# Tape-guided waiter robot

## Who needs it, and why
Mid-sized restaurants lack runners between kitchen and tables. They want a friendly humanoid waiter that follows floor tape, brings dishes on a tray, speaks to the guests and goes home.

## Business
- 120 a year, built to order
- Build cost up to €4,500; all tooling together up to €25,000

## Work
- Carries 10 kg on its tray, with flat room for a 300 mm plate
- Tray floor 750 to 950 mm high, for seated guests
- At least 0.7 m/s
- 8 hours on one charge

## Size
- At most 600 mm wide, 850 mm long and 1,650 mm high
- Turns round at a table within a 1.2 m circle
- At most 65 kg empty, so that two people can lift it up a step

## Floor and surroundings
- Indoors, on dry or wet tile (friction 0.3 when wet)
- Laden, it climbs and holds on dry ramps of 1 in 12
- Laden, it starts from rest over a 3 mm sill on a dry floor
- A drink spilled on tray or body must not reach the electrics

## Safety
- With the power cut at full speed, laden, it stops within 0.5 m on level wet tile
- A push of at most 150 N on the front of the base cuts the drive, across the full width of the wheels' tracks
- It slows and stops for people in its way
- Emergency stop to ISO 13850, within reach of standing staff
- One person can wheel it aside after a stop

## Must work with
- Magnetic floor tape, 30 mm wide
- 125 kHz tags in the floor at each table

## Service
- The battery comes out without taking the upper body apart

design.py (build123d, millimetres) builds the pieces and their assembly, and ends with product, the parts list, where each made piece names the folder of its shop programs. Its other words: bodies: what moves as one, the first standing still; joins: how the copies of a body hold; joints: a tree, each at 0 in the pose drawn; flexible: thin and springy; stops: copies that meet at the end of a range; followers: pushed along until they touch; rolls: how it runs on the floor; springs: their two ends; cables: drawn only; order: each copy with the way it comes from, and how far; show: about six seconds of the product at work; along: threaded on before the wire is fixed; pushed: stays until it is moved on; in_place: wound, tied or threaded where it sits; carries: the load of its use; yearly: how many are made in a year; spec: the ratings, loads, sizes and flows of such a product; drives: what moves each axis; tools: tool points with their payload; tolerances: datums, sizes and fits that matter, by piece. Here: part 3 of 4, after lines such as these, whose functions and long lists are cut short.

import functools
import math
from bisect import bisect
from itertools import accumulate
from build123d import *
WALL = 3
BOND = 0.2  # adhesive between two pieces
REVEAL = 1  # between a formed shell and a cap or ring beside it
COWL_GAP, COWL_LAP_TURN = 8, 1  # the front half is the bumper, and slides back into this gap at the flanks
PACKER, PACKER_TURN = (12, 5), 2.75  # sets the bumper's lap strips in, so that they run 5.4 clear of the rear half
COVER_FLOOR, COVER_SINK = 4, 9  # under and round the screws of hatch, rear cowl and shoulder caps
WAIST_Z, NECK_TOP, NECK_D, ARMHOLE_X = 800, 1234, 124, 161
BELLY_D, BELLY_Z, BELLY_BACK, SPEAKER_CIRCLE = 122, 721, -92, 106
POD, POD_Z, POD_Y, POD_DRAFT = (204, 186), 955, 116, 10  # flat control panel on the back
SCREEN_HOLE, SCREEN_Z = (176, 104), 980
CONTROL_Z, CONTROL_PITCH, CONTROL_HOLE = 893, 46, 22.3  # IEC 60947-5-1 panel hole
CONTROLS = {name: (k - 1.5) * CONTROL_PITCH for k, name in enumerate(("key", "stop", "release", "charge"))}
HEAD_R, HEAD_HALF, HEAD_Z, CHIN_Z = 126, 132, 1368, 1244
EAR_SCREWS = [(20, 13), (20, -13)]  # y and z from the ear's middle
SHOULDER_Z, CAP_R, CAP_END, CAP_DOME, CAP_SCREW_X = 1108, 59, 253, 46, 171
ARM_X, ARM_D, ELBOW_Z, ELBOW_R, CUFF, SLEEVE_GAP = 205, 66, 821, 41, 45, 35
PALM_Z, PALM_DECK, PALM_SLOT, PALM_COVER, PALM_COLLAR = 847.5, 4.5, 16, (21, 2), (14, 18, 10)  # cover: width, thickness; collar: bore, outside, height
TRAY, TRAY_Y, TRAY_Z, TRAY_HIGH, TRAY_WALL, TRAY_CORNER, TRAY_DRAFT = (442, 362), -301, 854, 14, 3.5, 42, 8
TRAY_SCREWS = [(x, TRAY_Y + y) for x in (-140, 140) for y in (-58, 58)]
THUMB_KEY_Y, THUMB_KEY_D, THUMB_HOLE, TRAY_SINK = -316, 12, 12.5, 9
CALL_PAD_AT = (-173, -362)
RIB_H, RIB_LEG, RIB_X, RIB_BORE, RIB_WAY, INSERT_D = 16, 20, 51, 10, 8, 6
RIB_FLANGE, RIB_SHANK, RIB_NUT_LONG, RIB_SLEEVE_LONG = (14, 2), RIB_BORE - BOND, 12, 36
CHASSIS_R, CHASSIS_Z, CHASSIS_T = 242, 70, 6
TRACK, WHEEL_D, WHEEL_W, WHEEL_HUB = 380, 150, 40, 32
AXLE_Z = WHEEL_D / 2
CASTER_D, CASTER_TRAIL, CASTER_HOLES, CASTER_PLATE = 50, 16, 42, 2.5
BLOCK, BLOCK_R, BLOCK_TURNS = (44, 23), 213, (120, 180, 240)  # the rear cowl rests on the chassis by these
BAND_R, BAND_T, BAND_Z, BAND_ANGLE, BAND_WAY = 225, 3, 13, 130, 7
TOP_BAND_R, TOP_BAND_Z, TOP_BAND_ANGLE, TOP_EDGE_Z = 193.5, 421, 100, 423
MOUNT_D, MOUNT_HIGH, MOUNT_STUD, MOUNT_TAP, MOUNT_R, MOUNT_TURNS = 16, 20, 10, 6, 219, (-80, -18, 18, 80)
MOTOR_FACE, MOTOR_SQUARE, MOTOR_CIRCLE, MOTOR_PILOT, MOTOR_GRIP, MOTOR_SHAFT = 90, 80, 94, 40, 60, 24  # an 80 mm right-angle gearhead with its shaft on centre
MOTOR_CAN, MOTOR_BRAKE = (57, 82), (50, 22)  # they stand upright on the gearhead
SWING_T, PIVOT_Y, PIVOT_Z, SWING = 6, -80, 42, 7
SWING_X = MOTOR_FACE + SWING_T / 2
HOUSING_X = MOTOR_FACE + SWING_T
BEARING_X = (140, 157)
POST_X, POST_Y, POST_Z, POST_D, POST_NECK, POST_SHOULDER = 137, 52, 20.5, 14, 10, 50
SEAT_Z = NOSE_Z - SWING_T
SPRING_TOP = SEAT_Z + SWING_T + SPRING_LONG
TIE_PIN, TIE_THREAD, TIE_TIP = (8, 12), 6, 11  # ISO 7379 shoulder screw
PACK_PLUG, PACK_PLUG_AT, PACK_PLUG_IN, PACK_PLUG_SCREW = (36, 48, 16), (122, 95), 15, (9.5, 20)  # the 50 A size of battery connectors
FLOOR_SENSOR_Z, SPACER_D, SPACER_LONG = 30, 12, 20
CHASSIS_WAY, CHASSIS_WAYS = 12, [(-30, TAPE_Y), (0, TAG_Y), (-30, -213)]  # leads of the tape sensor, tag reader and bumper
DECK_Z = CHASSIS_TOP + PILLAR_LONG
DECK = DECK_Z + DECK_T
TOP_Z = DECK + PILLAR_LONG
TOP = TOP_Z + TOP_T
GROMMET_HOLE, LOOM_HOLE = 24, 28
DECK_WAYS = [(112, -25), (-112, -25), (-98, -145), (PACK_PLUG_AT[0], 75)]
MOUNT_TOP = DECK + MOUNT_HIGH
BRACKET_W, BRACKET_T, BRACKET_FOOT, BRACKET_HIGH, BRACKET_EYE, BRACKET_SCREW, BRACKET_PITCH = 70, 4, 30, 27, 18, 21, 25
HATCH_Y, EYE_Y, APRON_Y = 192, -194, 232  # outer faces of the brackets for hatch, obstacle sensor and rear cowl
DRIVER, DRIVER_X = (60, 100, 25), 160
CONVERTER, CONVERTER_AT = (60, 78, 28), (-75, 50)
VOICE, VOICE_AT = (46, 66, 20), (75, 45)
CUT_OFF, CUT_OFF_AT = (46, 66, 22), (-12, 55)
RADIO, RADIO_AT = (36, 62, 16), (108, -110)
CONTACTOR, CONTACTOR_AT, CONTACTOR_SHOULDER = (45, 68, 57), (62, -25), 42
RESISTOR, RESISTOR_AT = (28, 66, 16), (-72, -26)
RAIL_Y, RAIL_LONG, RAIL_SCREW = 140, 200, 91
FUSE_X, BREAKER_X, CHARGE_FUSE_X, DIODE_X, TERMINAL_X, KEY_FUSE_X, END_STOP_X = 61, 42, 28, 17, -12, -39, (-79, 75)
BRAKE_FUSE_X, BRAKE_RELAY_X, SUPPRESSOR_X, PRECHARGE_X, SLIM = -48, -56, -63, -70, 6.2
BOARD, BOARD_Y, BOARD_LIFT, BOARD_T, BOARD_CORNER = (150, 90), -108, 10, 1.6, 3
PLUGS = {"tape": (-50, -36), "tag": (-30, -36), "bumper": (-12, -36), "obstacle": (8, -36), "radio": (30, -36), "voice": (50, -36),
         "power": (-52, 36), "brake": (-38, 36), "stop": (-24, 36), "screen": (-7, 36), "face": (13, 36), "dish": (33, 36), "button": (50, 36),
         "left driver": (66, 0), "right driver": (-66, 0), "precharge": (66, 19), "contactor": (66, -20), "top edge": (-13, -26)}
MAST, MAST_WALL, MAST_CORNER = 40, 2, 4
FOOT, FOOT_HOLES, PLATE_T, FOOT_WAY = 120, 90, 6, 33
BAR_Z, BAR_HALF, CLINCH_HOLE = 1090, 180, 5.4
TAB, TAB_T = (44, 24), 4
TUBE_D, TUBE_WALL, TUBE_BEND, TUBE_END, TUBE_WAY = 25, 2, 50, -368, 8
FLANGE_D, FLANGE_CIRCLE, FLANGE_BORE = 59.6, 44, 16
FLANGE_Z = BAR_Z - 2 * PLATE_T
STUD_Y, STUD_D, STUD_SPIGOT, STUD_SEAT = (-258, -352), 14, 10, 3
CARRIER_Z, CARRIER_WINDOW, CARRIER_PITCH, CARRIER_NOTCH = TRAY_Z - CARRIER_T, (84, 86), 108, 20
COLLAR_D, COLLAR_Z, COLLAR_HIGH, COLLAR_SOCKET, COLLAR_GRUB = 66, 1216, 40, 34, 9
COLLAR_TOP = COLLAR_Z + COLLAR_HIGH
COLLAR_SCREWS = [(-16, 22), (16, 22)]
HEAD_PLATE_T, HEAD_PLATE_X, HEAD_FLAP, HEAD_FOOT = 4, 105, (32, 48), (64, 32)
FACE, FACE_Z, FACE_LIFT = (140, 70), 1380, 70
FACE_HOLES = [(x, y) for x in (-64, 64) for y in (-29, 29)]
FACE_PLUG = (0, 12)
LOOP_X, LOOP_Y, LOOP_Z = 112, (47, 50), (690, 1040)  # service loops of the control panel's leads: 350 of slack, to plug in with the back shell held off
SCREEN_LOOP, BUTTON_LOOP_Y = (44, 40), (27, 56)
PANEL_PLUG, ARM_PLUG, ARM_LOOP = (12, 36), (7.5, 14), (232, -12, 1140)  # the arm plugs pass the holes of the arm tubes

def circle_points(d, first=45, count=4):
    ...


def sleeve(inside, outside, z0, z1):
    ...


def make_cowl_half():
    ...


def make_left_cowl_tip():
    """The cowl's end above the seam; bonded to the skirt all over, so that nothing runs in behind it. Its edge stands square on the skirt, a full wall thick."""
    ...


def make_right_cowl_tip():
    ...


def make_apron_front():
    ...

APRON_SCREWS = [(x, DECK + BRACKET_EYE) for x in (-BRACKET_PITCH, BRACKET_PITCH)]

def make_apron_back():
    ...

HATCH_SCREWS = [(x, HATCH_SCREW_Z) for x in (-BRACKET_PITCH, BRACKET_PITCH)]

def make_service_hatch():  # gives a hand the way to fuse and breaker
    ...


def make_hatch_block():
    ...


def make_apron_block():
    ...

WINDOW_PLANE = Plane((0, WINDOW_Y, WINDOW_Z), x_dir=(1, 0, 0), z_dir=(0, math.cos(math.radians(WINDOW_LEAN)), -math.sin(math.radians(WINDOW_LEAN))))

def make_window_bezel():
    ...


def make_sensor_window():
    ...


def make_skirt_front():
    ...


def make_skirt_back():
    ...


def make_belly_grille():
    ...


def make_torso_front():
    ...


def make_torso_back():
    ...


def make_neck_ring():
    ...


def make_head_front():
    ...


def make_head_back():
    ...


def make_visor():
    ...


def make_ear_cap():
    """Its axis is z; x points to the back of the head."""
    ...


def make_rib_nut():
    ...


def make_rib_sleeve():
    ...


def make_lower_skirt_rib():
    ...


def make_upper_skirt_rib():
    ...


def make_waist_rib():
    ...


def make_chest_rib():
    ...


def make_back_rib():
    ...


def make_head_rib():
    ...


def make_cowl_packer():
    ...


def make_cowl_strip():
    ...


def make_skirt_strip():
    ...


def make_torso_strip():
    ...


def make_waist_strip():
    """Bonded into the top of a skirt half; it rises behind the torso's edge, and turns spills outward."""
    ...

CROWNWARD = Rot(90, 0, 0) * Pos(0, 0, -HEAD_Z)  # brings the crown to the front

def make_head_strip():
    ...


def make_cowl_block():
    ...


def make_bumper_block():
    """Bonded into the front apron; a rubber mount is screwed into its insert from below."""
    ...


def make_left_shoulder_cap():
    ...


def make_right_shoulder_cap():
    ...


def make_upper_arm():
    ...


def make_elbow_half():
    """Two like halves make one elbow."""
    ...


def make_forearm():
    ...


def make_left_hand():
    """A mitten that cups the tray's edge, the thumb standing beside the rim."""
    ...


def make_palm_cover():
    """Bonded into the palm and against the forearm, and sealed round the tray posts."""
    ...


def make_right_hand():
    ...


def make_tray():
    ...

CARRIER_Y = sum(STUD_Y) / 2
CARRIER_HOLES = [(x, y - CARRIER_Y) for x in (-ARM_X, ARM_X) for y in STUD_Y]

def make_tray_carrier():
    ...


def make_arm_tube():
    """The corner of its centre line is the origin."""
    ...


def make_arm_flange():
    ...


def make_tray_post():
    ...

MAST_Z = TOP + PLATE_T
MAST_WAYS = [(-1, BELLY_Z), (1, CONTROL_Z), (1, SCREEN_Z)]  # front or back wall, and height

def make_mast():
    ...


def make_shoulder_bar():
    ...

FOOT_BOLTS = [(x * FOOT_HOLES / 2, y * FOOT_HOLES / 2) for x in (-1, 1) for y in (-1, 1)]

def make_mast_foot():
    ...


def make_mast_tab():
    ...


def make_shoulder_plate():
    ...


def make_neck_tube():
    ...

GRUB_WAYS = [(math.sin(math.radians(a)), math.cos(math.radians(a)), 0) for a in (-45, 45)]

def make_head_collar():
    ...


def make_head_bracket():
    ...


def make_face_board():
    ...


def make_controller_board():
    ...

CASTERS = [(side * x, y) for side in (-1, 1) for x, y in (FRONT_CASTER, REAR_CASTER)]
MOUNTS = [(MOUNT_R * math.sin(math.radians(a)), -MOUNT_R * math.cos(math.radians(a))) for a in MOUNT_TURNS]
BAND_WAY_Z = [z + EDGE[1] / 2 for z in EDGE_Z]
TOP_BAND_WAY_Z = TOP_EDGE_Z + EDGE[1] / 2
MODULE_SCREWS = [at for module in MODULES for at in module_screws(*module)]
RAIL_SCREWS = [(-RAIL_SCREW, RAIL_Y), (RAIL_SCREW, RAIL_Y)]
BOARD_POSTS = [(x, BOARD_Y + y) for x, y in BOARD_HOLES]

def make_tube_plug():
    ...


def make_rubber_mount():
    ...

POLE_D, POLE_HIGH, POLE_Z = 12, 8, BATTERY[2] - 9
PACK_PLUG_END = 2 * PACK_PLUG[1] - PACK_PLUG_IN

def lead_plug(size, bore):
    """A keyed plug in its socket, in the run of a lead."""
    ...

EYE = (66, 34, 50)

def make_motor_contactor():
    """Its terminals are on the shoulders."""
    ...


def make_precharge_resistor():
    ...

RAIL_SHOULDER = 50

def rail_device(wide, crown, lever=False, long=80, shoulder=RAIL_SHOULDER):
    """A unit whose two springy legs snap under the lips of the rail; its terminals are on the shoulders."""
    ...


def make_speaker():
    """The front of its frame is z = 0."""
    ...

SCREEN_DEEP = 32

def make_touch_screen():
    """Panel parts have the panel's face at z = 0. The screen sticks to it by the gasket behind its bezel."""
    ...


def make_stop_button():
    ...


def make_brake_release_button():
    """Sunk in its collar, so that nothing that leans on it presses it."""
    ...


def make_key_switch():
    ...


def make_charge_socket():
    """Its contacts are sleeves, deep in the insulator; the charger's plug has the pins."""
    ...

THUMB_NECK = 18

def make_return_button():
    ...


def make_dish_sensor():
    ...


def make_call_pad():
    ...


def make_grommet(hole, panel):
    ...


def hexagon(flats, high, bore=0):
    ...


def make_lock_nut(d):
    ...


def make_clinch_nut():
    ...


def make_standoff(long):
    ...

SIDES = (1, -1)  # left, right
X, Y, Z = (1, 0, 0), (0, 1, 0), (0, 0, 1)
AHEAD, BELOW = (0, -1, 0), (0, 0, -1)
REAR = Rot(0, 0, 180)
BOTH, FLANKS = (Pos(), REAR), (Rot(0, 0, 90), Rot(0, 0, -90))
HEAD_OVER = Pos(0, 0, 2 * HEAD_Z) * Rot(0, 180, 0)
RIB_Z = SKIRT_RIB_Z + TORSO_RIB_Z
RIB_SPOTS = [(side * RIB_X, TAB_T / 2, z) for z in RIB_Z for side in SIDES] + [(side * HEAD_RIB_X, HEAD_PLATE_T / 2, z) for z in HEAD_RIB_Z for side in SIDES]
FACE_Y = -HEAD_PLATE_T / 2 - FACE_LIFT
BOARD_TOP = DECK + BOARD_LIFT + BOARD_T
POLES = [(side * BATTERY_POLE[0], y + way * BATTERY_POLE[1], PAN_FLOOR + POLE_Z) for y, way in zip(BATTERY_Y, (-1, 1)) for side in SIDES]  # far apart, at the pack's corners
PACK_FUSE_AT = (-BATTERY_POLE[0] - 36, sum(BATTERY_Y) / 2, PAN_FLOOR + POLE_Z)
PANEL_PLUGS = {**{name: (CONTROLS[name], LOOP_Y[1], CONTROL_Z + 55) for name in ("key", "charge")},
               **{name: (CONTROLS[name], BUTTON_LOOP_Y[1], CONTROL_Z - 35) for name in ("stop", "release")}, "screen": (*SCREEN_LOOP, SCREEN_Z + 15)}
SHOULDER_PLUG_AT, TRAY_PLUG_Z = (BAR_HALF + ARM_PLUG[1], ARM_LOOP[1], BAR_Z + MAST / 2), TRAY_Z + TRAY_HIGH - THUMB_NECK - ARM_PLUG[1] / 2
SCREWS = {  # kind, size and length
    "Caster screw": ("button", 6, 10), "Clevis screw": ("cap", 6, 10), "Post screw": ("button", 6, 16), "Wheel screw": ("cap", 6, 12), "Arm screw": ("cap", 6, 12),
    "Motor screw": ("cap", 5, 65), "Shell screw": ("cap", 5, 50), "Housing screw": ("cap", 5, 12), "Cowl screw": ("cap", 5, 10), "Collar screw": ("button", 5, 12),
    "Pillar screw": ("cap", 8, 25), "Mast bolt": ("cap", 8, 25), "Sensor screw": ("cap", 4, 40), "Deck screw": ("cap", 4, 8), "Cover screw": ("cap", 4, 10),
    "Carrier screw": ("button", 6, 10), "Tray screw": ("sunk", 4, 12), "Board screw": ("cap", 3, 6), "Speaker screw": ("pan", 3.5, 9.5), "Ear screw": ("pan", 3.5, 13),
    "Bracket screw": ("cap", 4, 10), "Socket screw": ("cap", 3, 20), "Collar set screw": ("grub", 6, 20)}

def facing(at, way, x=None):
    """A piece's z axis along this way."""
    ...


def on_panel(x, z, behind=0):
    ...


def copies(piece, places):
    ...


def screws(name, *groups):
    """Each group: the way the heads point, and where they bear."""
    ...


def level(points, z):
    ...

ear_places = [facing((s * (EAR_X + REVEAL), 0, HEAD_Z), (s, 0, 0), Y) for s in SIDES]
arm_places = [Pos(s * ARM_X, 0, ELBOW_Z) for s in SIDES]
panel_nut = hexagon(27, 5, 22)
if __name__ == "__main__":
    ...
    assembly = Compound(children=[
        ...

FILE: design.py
        Pos(SUPPRESSOR_X, RAIL_Y, DECK) * rail_device(SLIM, (16, 54)),  # Brake suppressor-1
        Pos(PRECHARGE_X, RAIL_Y, DECK) * rail_device(SLIM, (30, 76)),  # Precharge relay-1
        Pos(*RESISTOR_AT, DECK) * make_precharge_resistor(),  # Precharge resistor-1
        Pos(*CONTACTOR_AT, DECK) * make_motor_contactor(),  # Motor contactor-1
        *copies(rail_device(9.5, (30, 35), long=55, shoulder=30), [Pos(x, RAIL_Y, DECK) for x in END_STOP_X]),  # End stop
        *screws("Deck screw", (Z, level(MODULE_SCREWS, DECK + 2) + level(RAIL_SCREWS, DECK + 1))),  # Deck screw
        *copies(make_standoff(BOARD_LIFT), [Pos(x, y, DECK) for x, y in BOARD_POSTS]),  # Board standoff
        Pos(0, BOARD_Y, DECK + BOARD_LIFT) * make_controller_board(),  # Controller board-1
        *screws("Board screw", (Z, level(BOARD_POSTS, BOARD_TOP)), (AHEAD, [(x, FACE_Y - BOARD_T, FACE_Z + z) for x, z in FACE_HOLES])),  # Board screw

        Pos(0, 0, TOP) * make_mast_foot(),  # Mast foot-1
        Pos(0, 0, MAST_Z) * make_mast(),  # Mast-1
        *copies(make_mast_tab(), [turn * facing((MAST / 2, TAB_T / 2, z), AHEAD, X) for z in RIB_Z for turn in BOTH]),  # Mast tab
        Pos(0, 0, BAR_Z + MAST / 2) * make_shoulder_bar(),  # Shoulder bar-1
        *copies(make_clinch_nut(), [facing((s * CAP_SCREW_X, MAST / 2 - MAST_WALL, BAR_Z + MAST / 2), AHEAD) for s in SIDES]),  # Clinch nut
        *copies(make_shoulder_plate(), [turn * Pos(ARM_X, 0, BAR_Z - PLATE_T) for turn in BOTH]),  # Shoulder plate
        Pos(0, 0, BAR_Z + MAST) * make_neck_tube(),  # Neck tube-1
        *copies(make_grommet(GROMMET_HOLE, MAST_WALL), [facing((0, s * (MAST / 2 - MAST_WALL), z), (0, s, 0)) for s, z in MAST_WAYS]),  # Mast grommet
        *screws("Mast bolt", (Z, level(FOOT_BOLTS, MAST_Z))),  # Mast bolt
        *copies(sleeve(8.4, 16, 0, 1.6), [facing((x, y, TOP_Z), BELOW) for x, y in FOOT_BOLTS]),  # Mast washer
        *copies(make_lock_nut(8), [facing((x, y, TOP_Z - 1.6), BELOW) for x, y in FOOT_BOLTS]),  # Mast nut

        *copies(make_cowl_half(), BOTH),  # Cowl half
        *copies(make_cowl_packer(), [Rot(0, 0, s * (90 - PACKER_TURN)) for s in SIDES]),  # Cowl packer
        *copies(make_cowl_strip(), [Rot(0, 0, s * (90 - COWL_LAP_TURN)) for s in SIDES]),  # Cowl strip
        *copies(make_cowl_block(), [Rot(0, 0, a) for a in BLOCK_TURNS]),  # Cowl block
        *copies(make_bumper_block(), [Rot(0, 0, a) for a in MOUNT_TURNS]),  # Bumper block
        *copies(make_rubber_mount(), [Pos(at) for at in level(MOUNTS, DECK)]),  # Rubber mount
        *screws("Cowl screw", (BELOW, level(MOUNTS, DECK_Z))),  # Cowl screw
        make_apron_front(),  # Apron front-1
        REAR * make_apron_back(),  # Apron back-1
        REAR * make_apron_block(),  # Apron block-1
        make_window_bezel(),  # Window bezel-1
        Location(WINDOW_PLANE) * make_sensor_window(),  # Sensor window-1
        REAR * make_service_hatch(),  # Service hatch-1
        REAR * make_hatch_block(),  # Hatch block-1
        make_skirt_front(),  # Skirt front-1
        REAR * make_skirt_back(),  # Skirt back-1
        *copies(make_left_cowl_tip(), BOTH),  # Left cowl tip
        *copies(make_right_cowl_tip(), BOTH),  # Right cowl tip
        *copies(make_skirt_strip(), FLANKS),  # Skirt strip
        *copies(make_waist_strip(), BOTH),  # Waist strip
        *copies(make_lower_skirt_rib(), BOTH),  # Lower skirt rib
        *copies(make_upper_skirt_rib(), BOTH),  # Upper skirt rib
        make_belly_grille(),  # Belly grille-1
        facing((0, BELLY_BACK, BELLY_Z), AHEAD, X) * make_speaker(),  # Speaker-1

        *screws("Speaker screw", (Y, [(x, BELLY_BACK + 1.5, BELLY_Z + z) for x, z in circle_points(SPEAKER_CIRCLE)])),  # Speaker screw
        make_torso_front(),  # Torso front-1
        REAR * make_torso_back(),  # Torso back-1
        *copies(make_torso_strip(), FLANKS),  # Torso strip
        *copies(make_waist_rib(), BOTH),  # Waist rib
        make_chest_rib(),  # Chest rib-1
        REAR * make_back_rib(),  # Back rib-1
        *copies(sleeve(5, INSERT_D, -10, 0), [facing(at, BELOW) for at in level(MOUNTS, MOUNT_TOP)]),  # Insert
        *copies(make_rib_nut(), [facing((x, -y, z), AHEAD) for x, y, z in RIB_SPOTS]),  # Rib nut
        *copies(make_rib_sleeve(), [facing(at, Y) for at in RIB_SPOTS]),  # Rib sleeve
        *screws("Shell screw", (Y, [(x, y + RIB_SLEEVE_LONG, z) for x, y, z in RIB_SPOTS])),  # Shell screw
        on_panel(0, SCREEN_Z) * make_touch_screen(),  # Touch screen-1
        on_panel(CONTROLS["stop"], CONTROL_Z) * make_stop_button(),  # Stop button-1
        on_panel(CONTROLS["release"], CONTROL_Z) * make_brake_release_button(),  # Brake release button-1
        on_panel(CONTROLS["key"], CONTROL_Z) * make_key_switch(),  # Key switch-1
        on_panel(CONTROLS["charge"], CONTROL_Z) * make_charge_socket(),  # Charge socket-1
        *copies(panel_nut, [on_panel(x, CONTROL_Z, WALL + 5) for x in CONTROLS.values()]),  # Panel nut
        *copies(lead_plug(PANEL_PLUG, 6.2), [Pos(at) for at in PANEL_PLUGS.values()]),  # Panel plug

        *copies(make_arm_tube(), arm_places),  # Arm tube
        *copies(make_arm_flange(), [Pos(s * ARM_X, 0, FLANGE_Z) for s in SIDES]),  # Arm flange
        *copies(make_tray_post(), [arm * Pos(0, y, TUBE_D / 2) for arm in arm_places for y in STUD_Y]),  # Tray post
        *screws("Arm screw", (Z, [(s * ARM_X + x, y, BAR_Z) for s in SIDES for x, y in circle_points(FLANGE_CIRCLE)])),  # Arm screw
        *copies(make_grommet(FLANGE_BORE, 2 * PLATE_T), [Pos(s * ARM_X, 0, FLANGE_Z) for s in SIDES]),  # Shoulder grommet
        *copies(lead_plug(ARM_PLUG, 3.2), [facing((s * SHOULDER_PLUG_AT[0], *SHOULDER_PLUG_AT[1:]), X) for s in SIDES]
                + [Pos(s * ARM_X, THUMB_KEY_Y, TRAY_PLUG_Z) for s in SIDES]),  # Arm plug
        *copies(make_grommet(TUBE_WAY, 3), [arm * Pos(0, THUMB_KEY_Y, TUBE_D / 2 - 3) for arm in arm_places]),  # Tube grommet
        *copies(make_tube_plug(), [arm * facing((0, TUBE_END, 0), AHEAD) for arm in arm_places]),  # Tube plug
        *copies(make_upper_arm(), [arm * Pos(0, 0, SLEEVE_GAP) for arm in arm_places]),  # Upper arm
        *copies(make_elbow_half(), [arm * Location((0, 0, 0), (0, -1, 1), a) for arm in arm_places for a in (0, 180)]),  # Elbow half
        *copies(make_forearm(), [arm * facing((0, -SLEEVE_GAP, 0), AHEAD, X) for arm in arm_places]),  # Forearm
        make_left_hand(),  # Left hand-1
        make_right_hand(),  # Right hand-1
        *copies(make_palm_cover(), [Pos(s * ARM_X, 0, PALM_Z - PALM_COVER[1]) for s in SIDES]),  # Palm cover
        make_left_shoulder_cap(),  # Left shoulder cap-1
        make_right_shoulder_cap(),  # Right shoulder cap-1
        *screws("Cover screw", (Y, [(s * CAP_SCREW_X, MAST / 2 + COVER_FLOOR, BAR_Z + MAST / 2) for s in SIDES]),
                *[(Y, [(x, y + COVER_FLOOR, z) for x, z in spots]) for y, spots in ((APRON_Y, APRON_SCREWS), (HATCH_Y, HATCH_SCREWS))]),  # Cover screw
        Pos(0, CARRIER_Y, CARRIER_Z) * make_tray_carrier(),  # Tray carrier-1
        *screws("Carrier screw", (Z, [(x, CARRIER_Y + y, TRAY_Z) for x, y in CARRIER_HOLES])),  # Carrier screw
        Pos(0, TRAY_Y, TRAY_Z) * make_tray(),  # Tray-1
        *screws("Tray screw", (Z, level(TRAY_SCREWS, TRAY_Z + TRAY_WALL))),  # Tray screw
        *copies(make_lock_nut(4), [facing(at, BELOW) for at in level(TRAY_SCREWS, CARRIER_Z)]),  # Tray lock nut
        Pos(ARM_X, THUMB_KEY_Y, TRAY_Z + TRAY_HIGH) * make_return_button(),  # Return button-1
        Pos(-ARM_X, THUMB_KEY_Y, TRAY_Z + TRAY_HIGH) * make_dish_sensor(),  # Dish sensor-1
        *copies(hexagon(14, 3, THUMB_KEY_D), [Pos(s * ARM_X, THUMB_KEY_Y, TRAY_Z + TRAY_HIGH - TRAY_WALL - 3) for s in SIDES]),  # Tray nut
        Pos(*CALL_PAD_AT, TRAY_Z + TRAY_WALL + BOND / 2) * make_call_pad(),  # Call pad-1

        Pos(0, 0, COLLAR_Z) * make_head_collar(),  # Head collar-1
        *screws("Collar set screw", *[(way, [Vector(way) * (TUBE_D / 2 + 20) + (0, 0, COLLAR_Z + COLLAR_GRUB)]) for way in GRUB_WAYS]),  # Collar set screw
        Pos(0, 0, NECK_TOP + REVEAL) * make_neck_ring(),  # Neck ring-1
        make_head_bracket(),  # Head bracket-1
        *screws("Collar screw", (Z, level(COLLAR_SCREWS, COLLAR_TOP + HEAD_PLATE_T))),  # Collar screw
        *copies(make_standoff(FACE_LIFT), [facing((x, -HEAD_PLATE_T / 2, FACE_Z + z), AHEAD) for x, z in FACE_HOLES]),  # Face standoff
        facing((0, FACE_Y, FACE_Z), AHEAD, X) * make_face_board(),  # Face board-1
        *copies(make_ear_cap(), ear_places),  # Ear cap
        *screws("Ear screw", *[((-s, 0, 0), [(s * (HEAD_PLATE_X - HEAD_PLATE_T), y, HEAD_Z + z) for y, z in EAR_SCREWS]) for s in SIDES]),  # Ear screw
        make_head_front(),  # Head front-1
        REAR * make_head_back(),  # Head back-1
        CROWNWARD.inverse() * make_head_strip(),  # Head strip-1
        make_visor(),  # Visor-1
        *copies(make_head_rib(), [turn * over for turn in BOTH for over in (HEAD_OVER, Pos())]),  # Head rib
    ])


# ================================================================ the product
WHITE, YELLOW, BLACK, STEEL_PAINT = "#f2f4f7 plastic", "#f2cf0a plastic", "black plastic", "dark grey paint"
WHITE_PAINT, YELLOW_PAINT = "#f2f4f7 paint", "#f2cf0a paint"
MADE = [
    ("ABS", YELLOW, "Cowl half, Cowl packer, Cowl strip, Elbow half"),
    ("ABS", WHITE, "Apron front, Apron back, Service hatch, Skirt front, Skirt back, Torso front, Torso back, Head front, Head back, Tray, Upper arm, "
                   "Skirt strip, Waist strip, Torso strip, Head strip"),
    ("PETG", WHITE, "Cowl block, Bumper block, Hatch block, Apron block, Lower skirt rib, Upper skirt rib, Waist rib, Chest rib, Back rib, Head rib"),
    ("PETG", WHITE_PAINT, "Forearm"),
    ("PA12", WHITE_PAINT, "Left hand, Right hand, Palm cover, Neck ring"),
    ("PA12", YELLOW_PAINT, "Left shoulder cap, Right shoulder cap, Ear cap, Left cowl tip, Right cowl tip"),
    ("PA12", "black paint", "Belly grille, Window bezel"),
    ("acrylic", "#0c0d14 plastic", "Visor, Sensor window"),
    ("mild steel S235", STEEL_PAINT, "Chassis plate, Bumper band, Spring bridge, Swing arm, Pivot tube, Spring seat, Tie bar, Slotted tie bar, Mast foot, Mast, "
                                     "Mast tab, Shoulder bar, Shoulder plate, Neck tube, Arm tube, Arm flange, Tray post"),
    ("mild steel S235", "zinc steel", "Clevis, Battery pan, Deck bracket, Tray carrier"),
    ("free-cutting steel 11SMnPb30", "zinc steel", "Pillar, Spring post, Wheel spacer"),
    ("steel C45", "blackened steel", "Wheel shaft, Pivot pin"),
    ("spring steel", "blackened steel", "Suspension spring"),
    ("aluminium 5052-H32", "aluminium", "Middle deck, Top deck, Top band, Head bracket"),
    ("aluminium 6061-T6", "aluminium", "Bearing housing, Rib nut, Rib sleeve"),
    ("aluminium 6061-T6", "black anodised aluminium", "Head collar"),
    ("acetal (POM)", BLACK, "Sensor spacer"),
    ("rubber", "black rubber", "Stop pad, Bump pad"),
    ("FR4", "green", "Controller board"),
    ("FR4", "black", "Face board"),
]
STANDARDS = {"cap": "ISO4762 M", "button": "ISO7380 M", "sunk": "ISO10642 M", "grub": "ISO4026 M", "pan": "TAPPING "}
GEAR_MOTOR = "brushless gear motor 24 V 60 W 3000 rpm, 30:1 right-angle gearhead 80 mm, Hall encoder, spring-applied brake 0.1 N m, 24 V 4 W"
SAFETY_EDGE = "safety edge 14 x 15, normally closed switch strip for 0.5 A, opens at 2 mm and 25 N, self-adhesive"
SLIM_RELAY = "slim relay, coil 12 V 0.17 W, one normally open contact 6 A, on a rail socket"
CASTER = "swivel caster 50 mm, polyurethane, double ball race, 35 kg"


def bought(name, finish, grams, material=None, *threads):
    return {"bought": name, "finish": finish, "grams": grams, **({"material": material} if material else {}), **({"threads": list(threads)} if threads else {})}


def thread(male, d, pitch, z0, z1):
    return {"male": male, "d": d, "pitch": pitch, "from": [0, 0, z0], "to": [0, 0, z1]}


def n(name, *numbers):
    return [f"{name}-{k}" for k in numbers or (1,)]


def span(name, first, last):
    return n(name, *range(first, last + 1))


def put(names, way=None, travel=40):
    return {"put": names, "from": way, "travel": travel} if way else {"put": names}


def group(name, *steps):
    return {"group": name, "steps": list(steps)}


def joined(how, *pairs):
    """Each pair: some copies, and the one copy that they are all joined to."""
    return [[a, b, how] for names, b in pairs for a in names]


def lead(d, finish, *points, start="frame"):
    """A cable through these corners, rounded to three and a half diameters."""
    points = [Vector(p) for p in points]
    ways = [(b - a).normalized() for a, b in zip(points, points[1:])]
    through = [(points[0], ways[0])]
    for corner, come, go in zip(points[1:], ways, ways[1:]):
        back = 3.5 * d * math.tan(math.radians(come.get_angle(go)) / 2)
        through += [(corner - come * back, come), (corner + go * back, go)]
    through.append((points[-1], ways[-1]))
    return {"d": d, "finish": finish, "through": [[start if k == 0 else "frame", [round(v, 2) for v in p], [round(v, 3) for v in w]] for k, (p, w) in enumerate(through)]}


def hop(a, b, z, *via):
    """Up from a, across at height z, and down onto b."""
    return a, *[(*at[:2], z) for at in (a, *via, b)], b


def climb(a, z, slot, top, *via):
    """Up from a, across at height z, and up its place in the mast."""
    return hop(a, (*slot, top), z, *via)


def plug(name, pin=0):
    return PLUGS[name][0] + pin, BOARD_Y + PLUGS[name][1], BOARD_TOP


def clamp_at(x, y):
    return x, RAIL_Y + y, DECK + RAIL_SHOULDER


def terminal(size, at, y):
    return at[0], at[1] + y, DECK + size[2]


def contactor_at(x, y):
    return CONTACTOR_AT[0] + x, CONTACTOR_AT[1] + y, DECK + CONTACTOR_SHOULDER


def pole(k, out=POLE_D / 2):
    x, y, z = POLES[k]
    return x + math.copysign(out, x), y, z


def pack_plug(side, y):
    return PACK_PLUG_AT[0] + side * 6, PACK_PLUG_AT[1] + y, DECK_Z - PACK_PLUG[2] / 2


RED, BLUE, GREY = "red plastic", "blue plastic", "grey plastic"
GROUND_X, MOTOR_RAIL_X, PLUS_X, KEY_FEED_X, LOGIC_X = (TERMINAL_X + 8.5 * (2 - k) for k in range(5))


def motor_lead(d, finish, s, name, start, z, reach, slot, to, over):
    """From the front of a motor in a loop that follows the swing, and up through the deck."""
    can, (x, y) = s * (MOTOR_FACE - MOTOR_GRIP / 2), DECK_WAYS[s < 0]
    return lead(d, finish, (can, -start / 2, z), (can, reach, z), (x + s * slot, reach, z), *hop((x + s * slot, y, z), to, over), start=f"{name} swing arm")


def side_cables(s, name):
    driver, can_top = (s * DRIVER_X, 0), AXLE_Z + MOTOR_SQUARE / 2 + MOTOR_CAN[1]
    (x, y, top), bar = ARM_LOOP, SHOULDER_PLUG_AT[2]
    shoulder, wrist = (s * SHOULDER_PLUG_AT[0], y, bar), (s * ARM_X, THUMB_KEY_Y, TRAY_PLUG_Z)
    return [
        motor_lead(7, BLACK, s, name, MOTOR_CAN[0], can_top - 17, -100, 2, terminal(DRIVER, (s * (DRIVER_X + 4), 0), -25), 335),
        motor_lead(3, BLUE, s, name, MOTOR_BRAKE[0], can_top + 10, -85, -5, clamp_at(SUPPRESSOR_X, -27 - s * 3), 424 - s * 3),
        lead(4, GREY, *hop(terminal(DRIVER, driver, -4), plug(f"{name} driver"), 352)),
        lead(3, RED, *hop(clamp_at(MOTOR_RAIL_X, -24 - s * 7), terminal(DRIVER, driver, 16), 392 - s * 3)),
        lead(3, BLACK, *hop(clamp_at(GROUND_X, -24 - s * 7), terminal(DRIVER, driver, 30), 380 - s * 3)),
        lead(3, GREY, *climb(plug("button" if s > 0 else "dish"), 352 + s * 7, (s * 7, -2.5), bar), (s * 60, y, bar), shoulder),
        lead(3, GREY, shoulder, *hop((s * x, y, bar), (s * ARM_X, 0, ELBOW_Z + 29), top), (s * ARM_X, -29, ELBOW_Z), (s * ARM_X, THUMB_KEY_Y, ELBOW_Z), wrist),
        lead(3, GREY, wrist, (*wrist[:2], TRAY_Z + TRAY_HIGH - THUMB_NECK)),
    ]


def floor_lead(d, start, rise, slot, name, z, pin=0):
    """From a floor sensor up through chassis and deck to its plug."""
    x, y = DECK_WAYS[2][0] + slot[0], DECK_WAYS[2][1] + slot[1]
    return lead(d, GREY, *start, (*tuple(start[-1])[:2], rise), *hop((x, y, 215), plug(name, pin), z))


def socket_lead(finish, side, to, z):
    """From the battery socket up through the deck."""
    start = pack_plug(side, 0)
    return lead(4, finish, start, *hop((start[0], DECK_WAYS[3][1], start[2]), to, z))


def panel_leads(finish, start, z, name, deep):
    """Two cores of 1.5 mm2, up the mast and round a service loop to a plug, and from there to the back of a part in the control panel."""
    x, side, high, (near, far), joint = CONTROLS[name], math.copysign(1, CONTROLS[name]), CONTROL_Z + 1, LOOP_Y, PANEL_PLUGS[name]
    return [lead(6, finish, *climb(start, z, (side * 5.2, 4.5), high), (side * 5.2, near, high), *hop((side * LOOP_X, near, high), joint, LOOP_Z[1])),
            lead(6, finish, joint, (x, far, CONTROL_Z), (x, POD_Y - deep, CONTROL_Z))]


def button_leads(d, way, out, name, deep, aside=0):
    """Out of the mast and down round a service loop to a plug, and from there to the back of a button."""
    x, (near, far) = CONTROLS[name] + aside, BUTTON_LOOP_Y
    joint = (x, *PANEL_PLUGS[name][1:])
    return [lead(d, BLUE, *way, (aside, out, way[-1][2]), (x, near, LOOP_Z[0]), (x, far, LOOP_Z[0]), joint),
            lead(d, BLUE, joint, (x, far, CONTROL_Z), (x, POD_Y - deep, CONTROL_Z))]


def release_leads(start, z, aside):
    """One of the two wires of the brake release; in the mast they wind round behind the loom."""
    turns = [(x + aside, y, MAST_Z + up) for x, y, up in ((-13, -4, 60), (-12, 11, 110), (0, 11, 160))]
    return button_leads(2, [*climb(start, z, (aside - 4.5, -7), MAST_Z + 20, (-40, -20)), *turns, (aside, 10, CONTROL_Z - 4.5)], 32, "release", 35, aside)


def edge_way(k, side, back):
    """Two points from the back of a safety edge inward through the band."""
    way = Vector(*CHASSIS_WAYS[2]).normalized()
    return [way * r + (side * 1.25, 0, BAND_WAY_Z[k]) for r in (BAND_R + BAND_T, BAND_R + BAND_T - back)]


# Rails
#   24 V, 16 A: two 12 V 22 Ah batteries, with a 30 A fuse in the link between them and boots on their poles; through the battery plug, the 20 A fuse
#   and the 16 A breaker to the terminal block. Unplugged, the pack slides out at the back with its leads on, and its lugs are bolted on the bench.
#   Charging, 5 A: the socket feeds the terminal block through a diode and a 6.3 A fuse of its own, so it is dead without the charger.
#   24 V motor rail, 2 x 8 A peak: through the contactor's first contact to the two drivers, on 1.5 mm2 wires. The precharge relay and its 10 ohm
#   lie across that contact, and fill the drivers' capacitors with 2.5 A for 0.3 s before it closes.
#   24 V brake rail, 0.35 A: through a 1 A fuse of its own, the contactor's second contact and the brake relay to the suppressor's terminal and both coils.
#   The release button on the back bridges both contacts while it is held, and needs neither key, cut-off nor stop loop.
#   12 V, 2 A: through a 6.3 A fuse, the battery cut-off, the key switch and the 5 A converter to the controller board, whose 2 A fuse feeds sensors,
#   screen, voice, radio and face. The cut-off lies ahead of the key, so only a flat pack trips it. The board measures the pack behind the key:
#   the screen shows the charge, and under 23.5 V the robot goes home.
#   5 V, 0.1 A: the regulator on the controller board, for its logic.
# Users
#   Each gear motor: its own driver, by one cable with three phases and the Hall encoder; the driver takes speed, direction and enable from its plug
#   on the controller board and gives speed pulses back. Its brake has a lead of two cores from the suppressor's terminal.
#   Stop button, charger interlock and the three safety edges: one normally closed 12 V loop, which feeds the coils of contactor, brake relay and
#   precharge relay, and gates the drivers' enable. Any of them, the key or the cut-off stops the drives in two ways and lets the brakes close.
#   The controller reads the contactor's mirror contact, and won't start again unless it has dropped; after a stop it waits for a touch on the screen.
#   The contactor stays closed at the tables. There the drivers stop the wheels and then the brakes close; they open only once the drivers hold again.
#   The brakes' 2 x 3 N m hold the laden robot on a dry 1 in 10, and stop it in 0.4 m on wet tile too. The controller bars backing.
#   With the release button held, about 25 N wheel it away.
#   If the pack is out, the helper battery that comes with the robot, 24 V 1.2 Ah with a 1 A fuse, goes on the battery socket, and with the key off
#   it feeds the release button. Without it the brakes slip at 110 N: push at the widest part of the cowl, where that can't tip it.
#   Obstacle sensor: the far zone halves the speed; the near zone stops the robot, and ends 0.4 m ahead of the tray.
#   Dish sensor: it is taught the empty tray, rim and return button included, and reports whatever is nearer.
#   Tape sensor, tag reader, screen, voice module, radio: 12 V and the RS-485 bus, each on its own plug. The voice module drives the speaker.
#   Obstacle sensor, dish sensor, return button: switched inputs; the last two run through the arm tubes, with a plug and slack under the shoulder cap
#   and a plug under the tray. Face board: 12 V and three lines, up the neck. The call pad has its own cell and reaches the radio.
#   On the controller board only leads of one pin-out share a kind of plug: JST XH for supply, bus, drivers and safety edges, VH for the stop button,
#   PH for sensors, button and face, and latched Micro-Fit of two, three and four ways for the coils of brake relay, precharge relay and contactor.
# The cores of one cable end at one point, though each goes to its own terminal
# The leads' plugs on the boards, ring lugs on the battery poles, the ties that hold the loom to pillars and mast, and the braided sleeves
# that guard it in the bare holes of bumper band and shoulder bar are left out
CABLES = [
    *[lead(4, RED, pole(k), (PACK_FUSE_AT[0], *pole(k)[1:]), PACK_FUSE_AT) for k in (1, 3)],
    lead(4, RED, pole(0), pole(0, 36), (pack_plug(-1, 0)[0], 110, 215), (*pack_plug(-1, 120)[:2], 215), pack_plug(-1, 120), pack_plug(-1, PACK_PLUG_END)),
    lead(4, BLACK, pole(2), pole(2, 22), pack_plug(1, POLES[2][1] - PACK_PLUG_AT[1]), pack_plug(1, PACK_PLUG_END)),
    socket_lead(RED, -1, clamp_at(FUSE_X, 31), 345),
    socket_lead(BLACK, 1, clamp_at(GROUND_X, 34), 368),
    lead(4, RED, *hop(clamp_at(FUSE_X, -31), clamp_at(BREAKER_X, 31), 348)),
    lead(4, RED, *hop(clamp_at(BREAKER_X, -31), clamp_at(PLUS_X, 34), 356)),
    lead(3, RED, *hop(clamp_at(DIODE_X, 31), clamp_at(CHARGE_FUSE_X, -31), 334)),
    lead(3, RED, *hop(clamp_at(CHARGE_FUSE_X, 31), clamp_at(PLUS_X, 15), 340)),
    lead(3, RED, *hop(clamp_at(PLUS_X, -39), contactor_at(-16, 20), 331)),
    lead(3, RED, *hop(contactor_at(-16, -20), clamp_at(MOTOR_RAIL_X, -38), 340)),
    lead(3, RED, *hop(clamp_at(PLUS_X, 24), clamp_at(PRECHARGE_X, 37), 350)),
    lead(3, RED, *hop(clamp_at(PRECHARGE_X, -38), terminal(RESISTOR, RESISTOR_AT, 18), 326)),
    lead(3, RED, *hop(terminal(RESISTOR, RESISTOR_AT, -18), contactor_at(-20, -14), 326)),
    lead(3, RED, *hop(clamp_at(PLUS_X, 39), clamp_at(BRAKE_FUSE_X, 37), 328)),
    lead(2.5, BLUE, *hop(clamp_at(BRAKE_FUSE_X, -37), contactor_at(-5, 20), 373)),
    lead(2.5, BLUE, *hop(contactor_at(-5, -20), clamp_at(BRAKE_RELAY_X, 37), 418)),
    lead(2.5, BLUE, *hop(clamp_at(BRAKE_RELAY_X, 22), clamp_at(SUPPRESSOR_X, -13), 344)),
    lead(2.5, BLACK, *hop(clamp_at(GROUND_X, -11), clamp_at(SUPPRESSOR_X, 14), 360)),
    lead(3, RED, *hop(clamp_at(PLUS_X, -14), clamp_at(KEY_FUSE_X, 24), 336)),
    lead(3, RED, *hop(clamp_at(KEY_FUSE_X, -31), terminal(CUT_OFF, CUT_OFF_AT, -4), 326)),
    lead(2.5, BLACK, *hop(clamp_at(GROUND_X, -38), terminal(CUT_OFF, CUT_OFF_AT, 18), 324)),
    lead(3, RED, *hop(terminal(CUT_OFF, CUT_OFF_AT, 10), clamp_at(KEY_FEED_X, -36), 326)),
    lead(3, RED, *hop(clamp_at(LOGIC_X, -14), terminal(CONVERTER, CONVERTER_AT, 10), 348)),
    lead(2, RED, *hop(clamp_at(LOGIC_X, -38), plug("power", 4), 335)),  # the pack's voltage
    lead(3, BLACK, *hop(clamp_at(GROUND_X, -24), terminal(CONVERTER, CONVERTER_AT, -2), 392)),
    lead(5, BLACK, *hop(terminal(CONVERTER, CONVERTER_AT, -18), plug("power", -1), 318)),
    lead(4, BLUE, *hop(contactor_at(16, -17), plug("contactor"), 362)),  # coil and mirror contact
    lead(3, BLUE, *hop(clamp_at(BRAKE_RELAY_X, -36), plug("brake"), 340)),
    lead(3, BLUE, *hop(clamp_at(PRECHARGE_X, -22), plug("precharge"), 360, (-60, -45))),
    *side_cables(1, "left"), *side_cables(-1, "right"),
    floor_lead(4, [(*CHASSIS_WAYS[0], CHASSIS_Z - SPACER_LONG)], 150, (3, 3), "tape", 305),
    floor_lead(4, [(*CHASSIS_WAYS[1], CHASSIS_Z - SPACER_LONG)], 120, (3, -3), "tag", 316),
    *[floor_lead(2, edge_way(k, s, 13), 150, (s * 1.25 - 3, -2), "bumper", 330 - s * 3, -s * 1.25) for k, s in enumerate(SIDES)],
    lead(2, GREY, *edge_way(0, -1, 8), *edge_way(1, 1, 8)[::-1]),  # the two edges lie in series
    lead(3, GREY, (0, -TOP_BAND_R - BAND_T, TOP_BAND_WAY_Z), (0, -160, TOP_BAND_WAY_Z), (*plug("top edge")[:2], TOP_BAND_WAY_Z), plug("top edge")),
    lead(2.5, "green plastic", *hop(clamp_at(GROUND_X, 28), (RAIL_SCREWS[1][0] + 3, RAIL_Y, DECK + 5), 362)),  # ties the frame to ground
    lead(4, GREY, *hop((8, EYE_Y - 17, DECK + BRACKET_EYE + EYE[2] - 12), plug("obstacle"), 345)),
    lead(4, GREY, *hop(terminal(RADIO, RADIO_AT, -12), plug("radio"), 310)),
    lead(4, GREY, *hop(terminal(VOICE, VOICE_AT, -14), plug("voice"), 372)),
    lead(3, BLACK, *hop(terminal(VOICE, VOICE_AT, 0), (40, -7, 398), 398)[:3], (4.5, -7, 398), (4.5, -7, BELLY_Z), (4.5, -31, BELLY_Z), (30, -31, BELLY_Z - 120),
         (4.5, -41, BELLY_Z - 120), (4.5, -41, BELLY_Z), (4.5, BELLY_BACK + 40, BELLY_Z)),
    *button_leads(4, climb(plug("stop"), 296, (0, 6), CONTROL_Z), 41, "stop", 45),
    *release_leads(clamp_at(BRAKE_FUSE_X, -24), 400, 1.1), *release_leads(clamp_at(SUPPRESSOR_X, -37), 406, -1.1),
    lead(5, GREY, *climb(plug("screen"), 312, (0, -0.5), SCREEN_Z + 2), *hop((0, SCREEN_LOOP[1], SCREEN_Z + 2), PANEL_PLUGS["screen"], LOOP_Z[1])),
    lead(5, GREY, *hop(PANEL_PLUGS["screen"], (-SCREEN_LOOP[0], 62, SCREEN_Z), SCREEN_Z - 60), (0, 62, SCREEN_Z), (0, POD_Y - SCREEN_DEEP, SCREEN_Z)),
    lead(4, GREY, *climb(plug("face"), 330, (0, -6), FACE_Z + FACE_PLUG[1]), (0, FACE_Y, FACE_Z + FACE_PLUG[1])),
    *panel_leads(RED, clamp_at((KEY_FEED_X + LOGIC_X) / 2, -26), 414, "key", 40),  # out from the cut-off's terminal, and back to the converter's
    *panel_leads(BLACK, clamp_at(DIODE_X, -31), 404, "charge", 26),
    lead(2.5, BLUE, *[(x, y, CONTROL_Z + 7) for x, y in ((CONTROLS["charge"], POD_Y - 26), (CONTROLS["charge"], 60), (CONTROLS["stop"], 60), (CONTROLS["stop"], POD_Y - 45))]),
]


TIE_BARS = {1: n("Tie bar"), 2: n("Slotted tie bar")}


def drive_unit(k, s):
    """Order of work for one wheel with its motor and swing arm."""
    out, back, four = (s, 0, 0), (-s, 0, 0), (4 * k - 3, 4 * k)
    bearing = lambda i: n("Bearing inner ring", i) + n("Bearing outer ring", i)
    return [
        group(f"shaft {k}", put(n("Wheel shaft", k)), put(bearing(2 * k - 1), back), put(bearing(2 * k), out, 60)),
        group(f"hub {k}", put(n("Bearing housing", k)), put([f"@shaft {k}"], back, 110), put(n("Circlip", k), back, 50), put(n("Jaw coupling", k), back, 50)),
        group(f"drive {k}", put(n("Swing arm", k)), put(n("Pivot tube", k), out, 50), put(n("Spring seat", k), out), put(TIE_BARS[k], back),
              put(n("Pivot bush", 2 * k - 1), out), put(n("Pivot bush", 2 * k), back), put([f"@hub {k}"], out), put(span("Housing screw", *four), out),
              put(n("Gear motor", k) + n("Gear motor shaft", k), back, 60), put(span("Motor screw", *four), back, 100),
              put(n("Wheel spacer", k), out, 50), put(n("Wheel key", k), Y, 20), put(n("Drive wheel", k), out, 50), put(n("Large washer", k + 2), out), put(n("Wheel screw", k), out)),
        put([f"@drive {k}"], BELOW, 240), put(n("Pivot pin", k), out, 90), put(n("Pivot clip", k), BELOW),
    ]


def arm_unit(k, hand):
    """Order of work for one arm; its lead is drawn through the tube before the sleeves and the hand go on."""
    return [
        group(f"arm {k}", put(n("Arm tube", k)), put(n("Arm flange", k), Z), put(n("Tray post", 2 * k - 1, 2 * k), Z), put(n("Tube grommet", k), Z, 20),
              put(n("Tube plug", k), AHEAD, 20), put(n("Upper arm", k), Z, 240), {"put": n("Forearm", k), "path": [[0, 0, 9], [0, -350, 0]]},
              put(n("Elbow half", 2 * k - 1), X, 50), put(n("Elbow half", 2 * k), (-1, 0, 0), 50), put(n(hand), AHEAD, 160), put(n("Palm cover", k), Z, 20)),
        put([f"@arm {k}"], AHEAD, 300), put(span("Arm screw", 4 * k - 3, 4 * k), Z), put(n("Shoulder grommet", k), Z),
    ]


def caster(k):
    return put(n("Caster plate", k) + n("Caster fork", k) + n("Caster wheel", k), BELOW, 80)


SHELLS = [  # each shell and its ribs
    ("Skirt front-1", ["Lower skirt rib-1", "Upper skirt rib-1"]), ("Skirt back-1", ["Lower skirt rib-2", "Upper skirt rib-2"]),
    ("Torso front-1", ["Waist rib-1", "Chest rib-1"]), ("Torso back-1", ["Waist rib-2", "Back rib-1"]),
    ("Head front-1", n("Head rib", 1, 2)), ("Head back-1", n("Head rib", 3, 4))]
FRONT_RIBS, REAR_RIBS = ([r for _, ribs in SHELLS[first::2] for r in ribs] for first in (0, 1))
RAIL_DEVICES = ["Fuse holder-1", "Breaker-1", "Branch fuse-1", "Branch fuse-2", "Charge diode-1", "Terminal block-1", "Brake fuse-1", "Brake relay-1",
                "Brake suppressor-1", "Precharge relay-1"]
TIPS = [n("Left cowl tip", k) + n("Right cowl tip", k) for k in (1, 2)]
NAMES = ("left", "right")

product = {
    "name": "Restaurant waiter robot, tape-guided",
    "yearly": 120,
    "pieces": {
        **{name: {"folder": name.lower().replace(" ", "_"), "material": material, "finish": finish} for material, finish, names in MADE for name in names.split(", ")},
        **{name: {"bought": f"{STANDARDS[kind]}{d}x{long}"} for name, (kind, d, long) in SCREWS.items()},
        "Tray screw": {"bought": "ISO10642 M4x12", "finish": WHITE_PAINT}, "Tray lock nut": {"bought": "ISO10511 M4"},
        "Clinch nut": {"bought": "CLINCH M4"}, "Clevis dowel": {"bought": "ISO2338 4x10"}, "Spring nut": {"bought": "ISO4035 M14x1.5"},
        "Insert": {"bought": "INSERT M5x10"}, "Pan stud": {"bought": "STUD M4x15"}, "Pan nut": {"bought": "ISO10511 M4"}, "Pillar stud": {"bought": "ROD M8x40"},
        "Mast washer": {"bought": "ISO7089 M8"}, "Mast nut": {"bought": "ISO7040 M8"}, "Pivot clip": {"bought": "DIN6799 8"},
        "Bearing inner ring": {"bought": "BEARING 6002"}, "Bearing outer ring": {"bought": "BEARING 6002"},
        "Large washer": bought("washer DIN 440 6.6 x 22 x 2", "zinc steel", 5, "steel"),
        "Circlip": {**bought("circlip DIN 472 32 x 1.2", "blackened steel", 2, "spring steel"), "flexible": True},
        "Tie pin": bought("shoulder screw ISO 7379 8 x 12, M6", "blackened steel", 12, "steel", thread(True, TIE_THREAD, 1, 0, -TIE_TIP)),
        "Wheel key": bought("parallel key DIN 6885 A 5 x 5 x 12", "steel", 2, "steel"),
        "Pivot bush": bought("flanged bush 10 x 14 x 12, sintered bronze", "bronze", 8, "sintered bronze"),
        "Jaw coupling": bought("jaw coupling 25 x 34, D-bores 10 and 12, clamp hubs, 9 N m", "aluminium", 38, "aluminium"),
        "Gear motor": bought(GEAR_MOTOR, "dark grey paint", 2600, "aluminium"), "Gear motor shaft": bought(GEAR_MOTOR, "steel", 33, "steel"),
        "Drive wheel": bought("drive wheel 150 x 40, rubber on aluminium, bore 15 with keyway", "black rubber", 800),
        "Caster plate": bought(CASTER, "zinc steel", 90, "steel"), "Caster fork": bought(CASTER, "zinc steel", 70, "steel"), "Caster wheel": bought(CASTER, GREY, 45),
        "Bumper strip": bought(f"{SAFETY_EDGE}, 535 long", "black rubber", 140, "rubber"), "Top bumper strip": bought(f"{SAFETY_EDGE}, 355 long", "black rubber", 95, "rubber"),
        "Rubber mount": bought("rubber mount 16 x 20, steel ends, M5 male and female, 4 N/mm in shear and 25 in compression", "black rubber", 11, None,
                               thread(True, 5, 0.8, MOUNT_HIGH, MOUNT_HIGH + MOUNT_STUD), thread(False, 5, 0.8, 0, MOUNT_TAP)),
        "Battery": bought("sealed lead-acid battery 12 V 22 Ah, M5 terminals", "#2a2c30 plastic", 6500),
        "Pole boot": bought("insulating boot for a battery pole", "black rubber", 4, "rubber"),
        "Pack fuse": bought("in-line blade fuse holder with cap and 30 A fuse", BLACK, 20),
        "Battery socket": bought("battery connector, two shrouded poles, 50 A, fixed half", GREY, 40),
        "Battery plug": bought("battery connector, two shrouded poles, 50 A, free half", GREY, 40),
        "Panel plug": bought("in-line plug and socket, four poles, keyed and latched, 10 A", BLACK, 8),
        "Arm plug": bought("miniature in-line plug and socket, three poles, keyed, sealed to IP67, 1 A", BLACK, 1),
        "Battery strap": bought("hook-and-loop strap 25 x 750", "black fabric", 20, "fabric"),
        "Tape sensor": bought("magnetic tape sensor, 16 points, 12 V 0.6 W, RS-485", BLUE, 150),
        "Tag reader": bought("RFID tag reader 125 kHz, 12 V 0.8 W, RS-485", BLACK, 130),
        "Obstacle sensor": bought("infrared obstacle sensor, zones 1.25 m and 0.65 m, 12 V 1 W", BLACK, 130),
        "Motor driver": bought("brushless motor driver 24 V, 5 A, 8 A peak, Hall inputs", "black anodised aluminium", 220, "aluminium"),
        "Converter": bought("DC-DC converter 24 V to 12 V 5 A", "aluminium", 230, "aluminium"),
        "Battery cut-off": bought("low-voltage disconnect 24 V 10 A, off at 22 V, on again at 24 V, 0.3 mA at rest", BLACK, 70),
        "Voice module": bought("voice module with 10 W amplifier, 12 V, RS-485", BLUE, 60),
        "Radio module": bought("radio module 2.4 GHz, 12 V 0.4 W, RS-485", GREY, 40),
        "Mounting rail": bought("DIN rail 35 x 7.5, 200 long", "zinc steel", 70, "steel"),
        "Fuse holder": bought("rail fuse holder with 20 A fuse 10 x 38", "white plastic", 65),
        "Breaker": bought("circuit breaker DC 16 A, one pole", "white plastic", 110),
        "Branch fuse": bought("rail fuse terminal with 6.3 A fuse 5 x 20", GREY, 18),
        "Charge diode": bought("rail diode module, Schottky, 60 V 10 A", GREY, 30),
        "Terminal block": bought("rail terminal block, five ways, 32 A", GREY, 90),
        "Motor contactor": bought("mini contactor, coil 12 V 1.8 W, two main contacts 20 A at 24 V DC, gold-plated mirror contact, normally closed", GREY, 230),
        "Precharge relay": bought(SLIM_RELAY, BLUE, 35), "Brake relay": bought(SLIM_RELAY, BLUE, 35),
        "Precharge resistor": bought("wire-wound resistor 10 ohm 50 W, in an aluminium case", "aluminium", 35, "aluminium"),
        "Brake fuse": bought("rail fuse terminal with 1 A fuse 5 x 20", GREY, 18),
        "Brake suppressor": bought("rail terminal, two levels, with a 33 V suppressor diode between them", GREY, 18),
        "End stop": bought("snap-on end stop for a 35 mm rail, 9.5 wide", GREY, 10),

        "Loom grommet": bought("rubber grommet 21 x 28 x 5", "black rubber", 4, "rubber"),
        "Deck grommet": bought("rubber grommet 18 x 24 x 5", "black rubber", 3, "rubber"), "Mast grommet": bought("rubber grommet 18 x 24 x 2", "black rubber", 3, "rubber"),
        "Chassis grommet": bought("rubber grommet 9 x 12 x 6", "black rubber", 1, "rubber"), "Shoulder grommet": bought("rubber grommet 12 x 16 x 12", "black rubber", 2, "rubber"),
        "Tube grommet": bought("rubber grommet 6 x 8 x 3", "black rubber", 0.3, "rubber"), "Tube plug": bought("ribbed end plug for tube 25 x 2", BLACK, 3, "LDPE"),
        **{name: bought(f"hexagon standoff M3 x {long}, male and female", "brass", round(0.22 * long), "brass", thread(True, 3, 0.5, 0, -5), thread(False, 3, 0.5, long, long - 7))
           for name, long in (("Board standoff", BOARD_LIFT), ("Face standoff", FACE_LIFT))},
        "Speaker": bought("waterproof loudspeaker 4 inch with rim gasket, 8 ohm 10 W", "black paint", 320),
        "Touch screen": bought("touch screen 7 inch, 12 V 4 W, RS-485, with adhesive gasket", BLACK, 480),
        "Stop button": bought("emergency stop button 22 mm, 40 mm head, normally closed, 10 A", RED, 60, None, thread(True, 22, 1, 0, -16)),
        "Brake release button": bought("push button 22 mm, flush, spring return, normally open, 24 V 3 A", BLUE, 40, None, thread(True, 22, 1, 0, -16)),
        "Key switch": bought("key switch 22 mm, 24 V 10 A", "chrome", 60, None, thread(True, 22, 1, 0, -16)),
        "Charge socket": bought("charging socket 22 mm, three shrouded female contacts with interlock, 24 V 10 A", BLACK, 30, None, thread(True, 22, 1, 0, -16)),
        "Panel nut": bought("panel nut M22 x 1", BLACK, 3, None, thread(False, 22, 1, 0, 5)),
        "Return button": bought("push button M12, 12 V", BLACK, 14, None, thread(True, THUMB_KEY_D, 1, 0, -THUMB_NECK)),
        "Dish sensor": bought("time-of-flight sensor, a fan of 8 zones over 90 degrees, taught to its background, M12 neck, 12 V 0.3 W", BLACK, 20, None,
                              thread(True, THUMB_KEY_D, 1, 0, -THUMB_NECK)),
        "Tray nut": bought("panel nut M12 x 1", "brass", 1.4, "brass", thread(False, THUMB_KEY_D, 1, 0, 3)),
        "Call pad": bought("wireless two-key pad with its own coin cell, self-adhesive", "white plastic", 45),
    },
    "bodies": {
        "frame": n("Chassis plate"),
        **{f"{name} swing arm": [c for piece in ("Swing arm", "Pivot tube", "Spring seat", "Gear motor", "Bearing housing", "Circlip") for c in n(piece, k)]
           + n("Pivot bush", 2 * k - 1, 2 * k) + n("Bearing outer ring", 2 * k - 1, 2 * k) + span("Motor screw", 4 * k - 3, 4 * k) + span("Housing screw", 4 * k - 3, 4 * k)
           + TIE_BARS[k] + (n("Tie pin") if name == "left" else []) for k, name in enumerate(NAMES, 1)},
        **{f"{name} wheel": [c for piece in ("Drive wheel", "Wheel shaft", "Wheel key", "Wheel spacer", "Wheel screw", "Jaw coupling", "Gear motor shaft") for c in n(piece, k)]
           + n("Large washer", k + 2) + n("Bearing inner ring", 2 * k - 1, 2 * k) for k, name in enumerate(NAMES, 1)},
        **{f"caster {part} {k}": n(f"Caster {part}", k) for k in range(1, 5) for part in ("fork", "wheel")},
    },
    "joins": [
        # MIG fillets on steel, and TIG stitches on aluminium
        *joined("weld", (n("Bumper band") + n("Spring bridge", 1, 2), "Chassis plate-1"), (n("Mast foot") + n("Shoulder bar") + span("Mast tab", 1, 8), "Mast-1"),
                (n("Shoulder plate", 1, 2) + n("Neck tube"), "Shoulder bar-1"), (n("Top band"), "Top deck-1"),
                *[(n("Pivot tube", k) + n("Spring seat", k) + TIE_BARS[k], f"Swing arm-{k}") for k in (1, 2)],
                *[(n("Arm flange", k) + n("Tray post", 2 * k - 1, 2 * k), f"Arm tube-{k}") for k in (1, 2)]),
        # The inserts are melted in with a hot tip, and the studs and clinch nuts are self-clinching
        *joined("press", (n("Pan stud", 1, 2), "Battery pan-1"), (n("Clinch nut", 1, 2), "Shoulder bar-1"),
                (span("Clevis dowel", 1, 4), "Chassis plate-1"), *[(n("Insert", k), f"Bumper block-{k}") for k in range(1, 5)], *[(n("Tube plug", k), f"Arm tube-{k}") for k in (1, 2)],
                (n("Pole boot", 1, 2), "Battery-1"), (n("Pole boot", 3, 4), "Battery-2"), (n("Battery plug"), "Battery socket-1"),
                *[(n(part, 2 * k - 1, 2 * k), f"{seat}-{k}") for k in (1, 2)
                  for part, seat in (("Pivot bush", "Pivot tube"), ("Bearing inner ring", "Wheel shaft"))]),
        *joined("clamp", *[(n("Gear motor shaft", k) + n("Wheel shaft", k), f"Jaw coupling-{k}") for k in (1, 2)]),
        *joined("snap", (RAIL_DEVICES + n("End stop", 1, 2), "Mounting rail-1")),
        # The straps are drawn tight through a ring and closed by hook and loop
        *joined("tie", *[(n("Battery", 1, 2) + n("Chassis plate"), f"Battery strap-{k}") for k in (1, 2)]),
        *joined("glue", *[(ribs, shell) for shell, ribs in SHELLS],  # methacrylate adhesive; contact adhesive under the bump pads, and the bought parts' own tape
                *[(n(bush, 2 * k + 1, 2 * k + 2), r) for bush, ribs in (("Rib nut", FRONT_RIBS), ("Rib sleeve", REAR_RIBS)) for k, r in enumerate(ribs)],
                *[(n("Cowl strip", k), f"Cowl packer-{k}") for k in (1, 2)], (n("Top bumper strip"), "Top band-1"),
                (n("Palm cover", 1), "Left hand-1"), (n("Palm cover", 2), "Right hand-1"),
                (n("Cowl packer", 1, 2) + n("Apron front"), "Cowl half-1"), (span("Cowl block", 1, 3) + n("Apron back"), "Cowl half-2"),
                (span("Bumper block", 1, 4), "Apron front-1"), (n("Hatch block"), "Service hatch-1"), (n("Apron block"), "Apron back-1"),
                (TIPS[0] + n("Waist strip", 1), "Skirt front-1"), (TIPS[1] + n("Waist strip", 2), "Skirt back-1"),
                (n("Apron front") + n("Sensor window"), "Window bezel-1"), (n("Skirt strip", 1, 2) + n("Belly grille"), "Skirt front-1"),
                (n("Torso strip", 1, 2), "Torso front-1"), (n("Touch screen"), "Torso back-1"), (n("Visor") + n("Head strip"), "Head front-1"), (n("Neck ring"), "Head collar-1"),
                (n("Call pad"), "Tray-1"), (n("Bumper strip", 1, 2), "Bumper band-1"), (n("Bump pad", 1, 2), "Chassis plate-1"),
                *[(n("Arm flange", k) + n("Elbow half", 2 * k - 1, 2 * k), f"Upper arm-{k}") for k in (1, 2)],
                *[(n(hand) + n("Elbow half", 2 * k - 1, 2 * k), f"Forearm-{k}") for k, hand in ((1, "Left hand"), (2, "Right hand"))]),
    ],
    "joints": [
        *[joint for s, name in zip(SIDES, NAMES) for joint in (
            {"name": f"{name} suspension", "type": "hinge", "on": "frame", "moves": f"{name} swing arm", "at": [s * SWING_X, PIVOT_Y, PIVOT_Z], "axis": X,
             "range": [-SWING, SWING]},
            {"name": f"{name} wheel", "type": "hinge", "on": f"{name} swing arm", "moves": f"{name} wheel", "at": [s * TRACK / 2, 0, AXLE_Z], "axis": X})],
        *[joint for k, (x, y) in enumerate(CASTERS, 1) for joint in (
            {"name": f"caster swivel {k}", "type": "hinge", "on": "frame", "moves": f"caster fork {k}", "at": [x, y, CHASSIS_Z - 11], "axis": Z},
            {"name": f"caster wheel {k}", "type": "hinge", "on": f"caster fork {k}", "moves": f"caster wheel {k}", "at": [x, y + CASTER_TRAIL, CASTER_D / 2], "axis": X})],
    ],
    "stops": [{"joint": f"{name} suspension", "at": at, "between": [f"Spring seat-{k}", f"{stop}-{k}"]}
              for k, name in enumerate(NAMES, 1) for at, stop in ((-SWING, "Stop pad"), (SWING, "Bump pad"))],
    "followers": [{"joint": "right suspension", "between": ["Slotted tie bar-1", "Tie pin-1"], "pushed": True}],  # at the ends of the slot
    "springs": [{"copy": f"Suspension spring-{k}", "from": ["frame", [s * POST_X, POST_Y, SPRING_TOP]], "to": [f"{name} swing arm", [s * POST_X, POST_Y, SEAT_Z + SWING_T]]}
                for k, (s, name) in enumerate(zip(SIDES, NAMES), 1)],
    "drives": [{"joint": f"{name} wheel", "by": [f"Gear motor-{k}", f"Gear motor shaft-{k}"], "rated": 4, "peak": 8, "speed": 600, "brake": True}
               for k, name in enumerate(NAMES, 1)],
    "rolls": {"along": AHEAD, "wheels": [[f"{name} wheel", f"Drive wheel-{k}"] for k, name in enumerate(NAMES, 1)] + [[f"caster wheel {k}", f"Caster wheel-{k}"] for k in range(1, 5)]},
    "tools": [{"on": "Tray-1", "at": [0, TRAY_Y, TRAY_Z + TRAY_WALL], "payload_kg": 10}],
    "carries": [{"on": ["Tray-1"], "newtons": 100}],
    "tolerances": {"Bearing housing": {"features": [{"at": [0, 0, BEARING_X[1] - HOUSING_X], "size": "H7"}]}},
    "cables": CABLES,
    "order": [
        put(n("Chassis plate")), put(n("Bumper band"), BELOW), put(n("Spring bridge", 1, 2), Z), put(n("Bumper strip", 1, 2), AHEAD, 160), put(span("Chassis grommet", 1, 3), Z, 20),
        *[caster(k) for k in range(1, 5)], put(span("Caster screw", 1, 16), BELOW, 80),
        put(span("Sensor spacer", 1, 4), BELOW, 70), put(n("Tape sensor") + n("Tag reader"), BELOW, 60), put(span("Sensor screw", 1, 4), BELOW, 80),
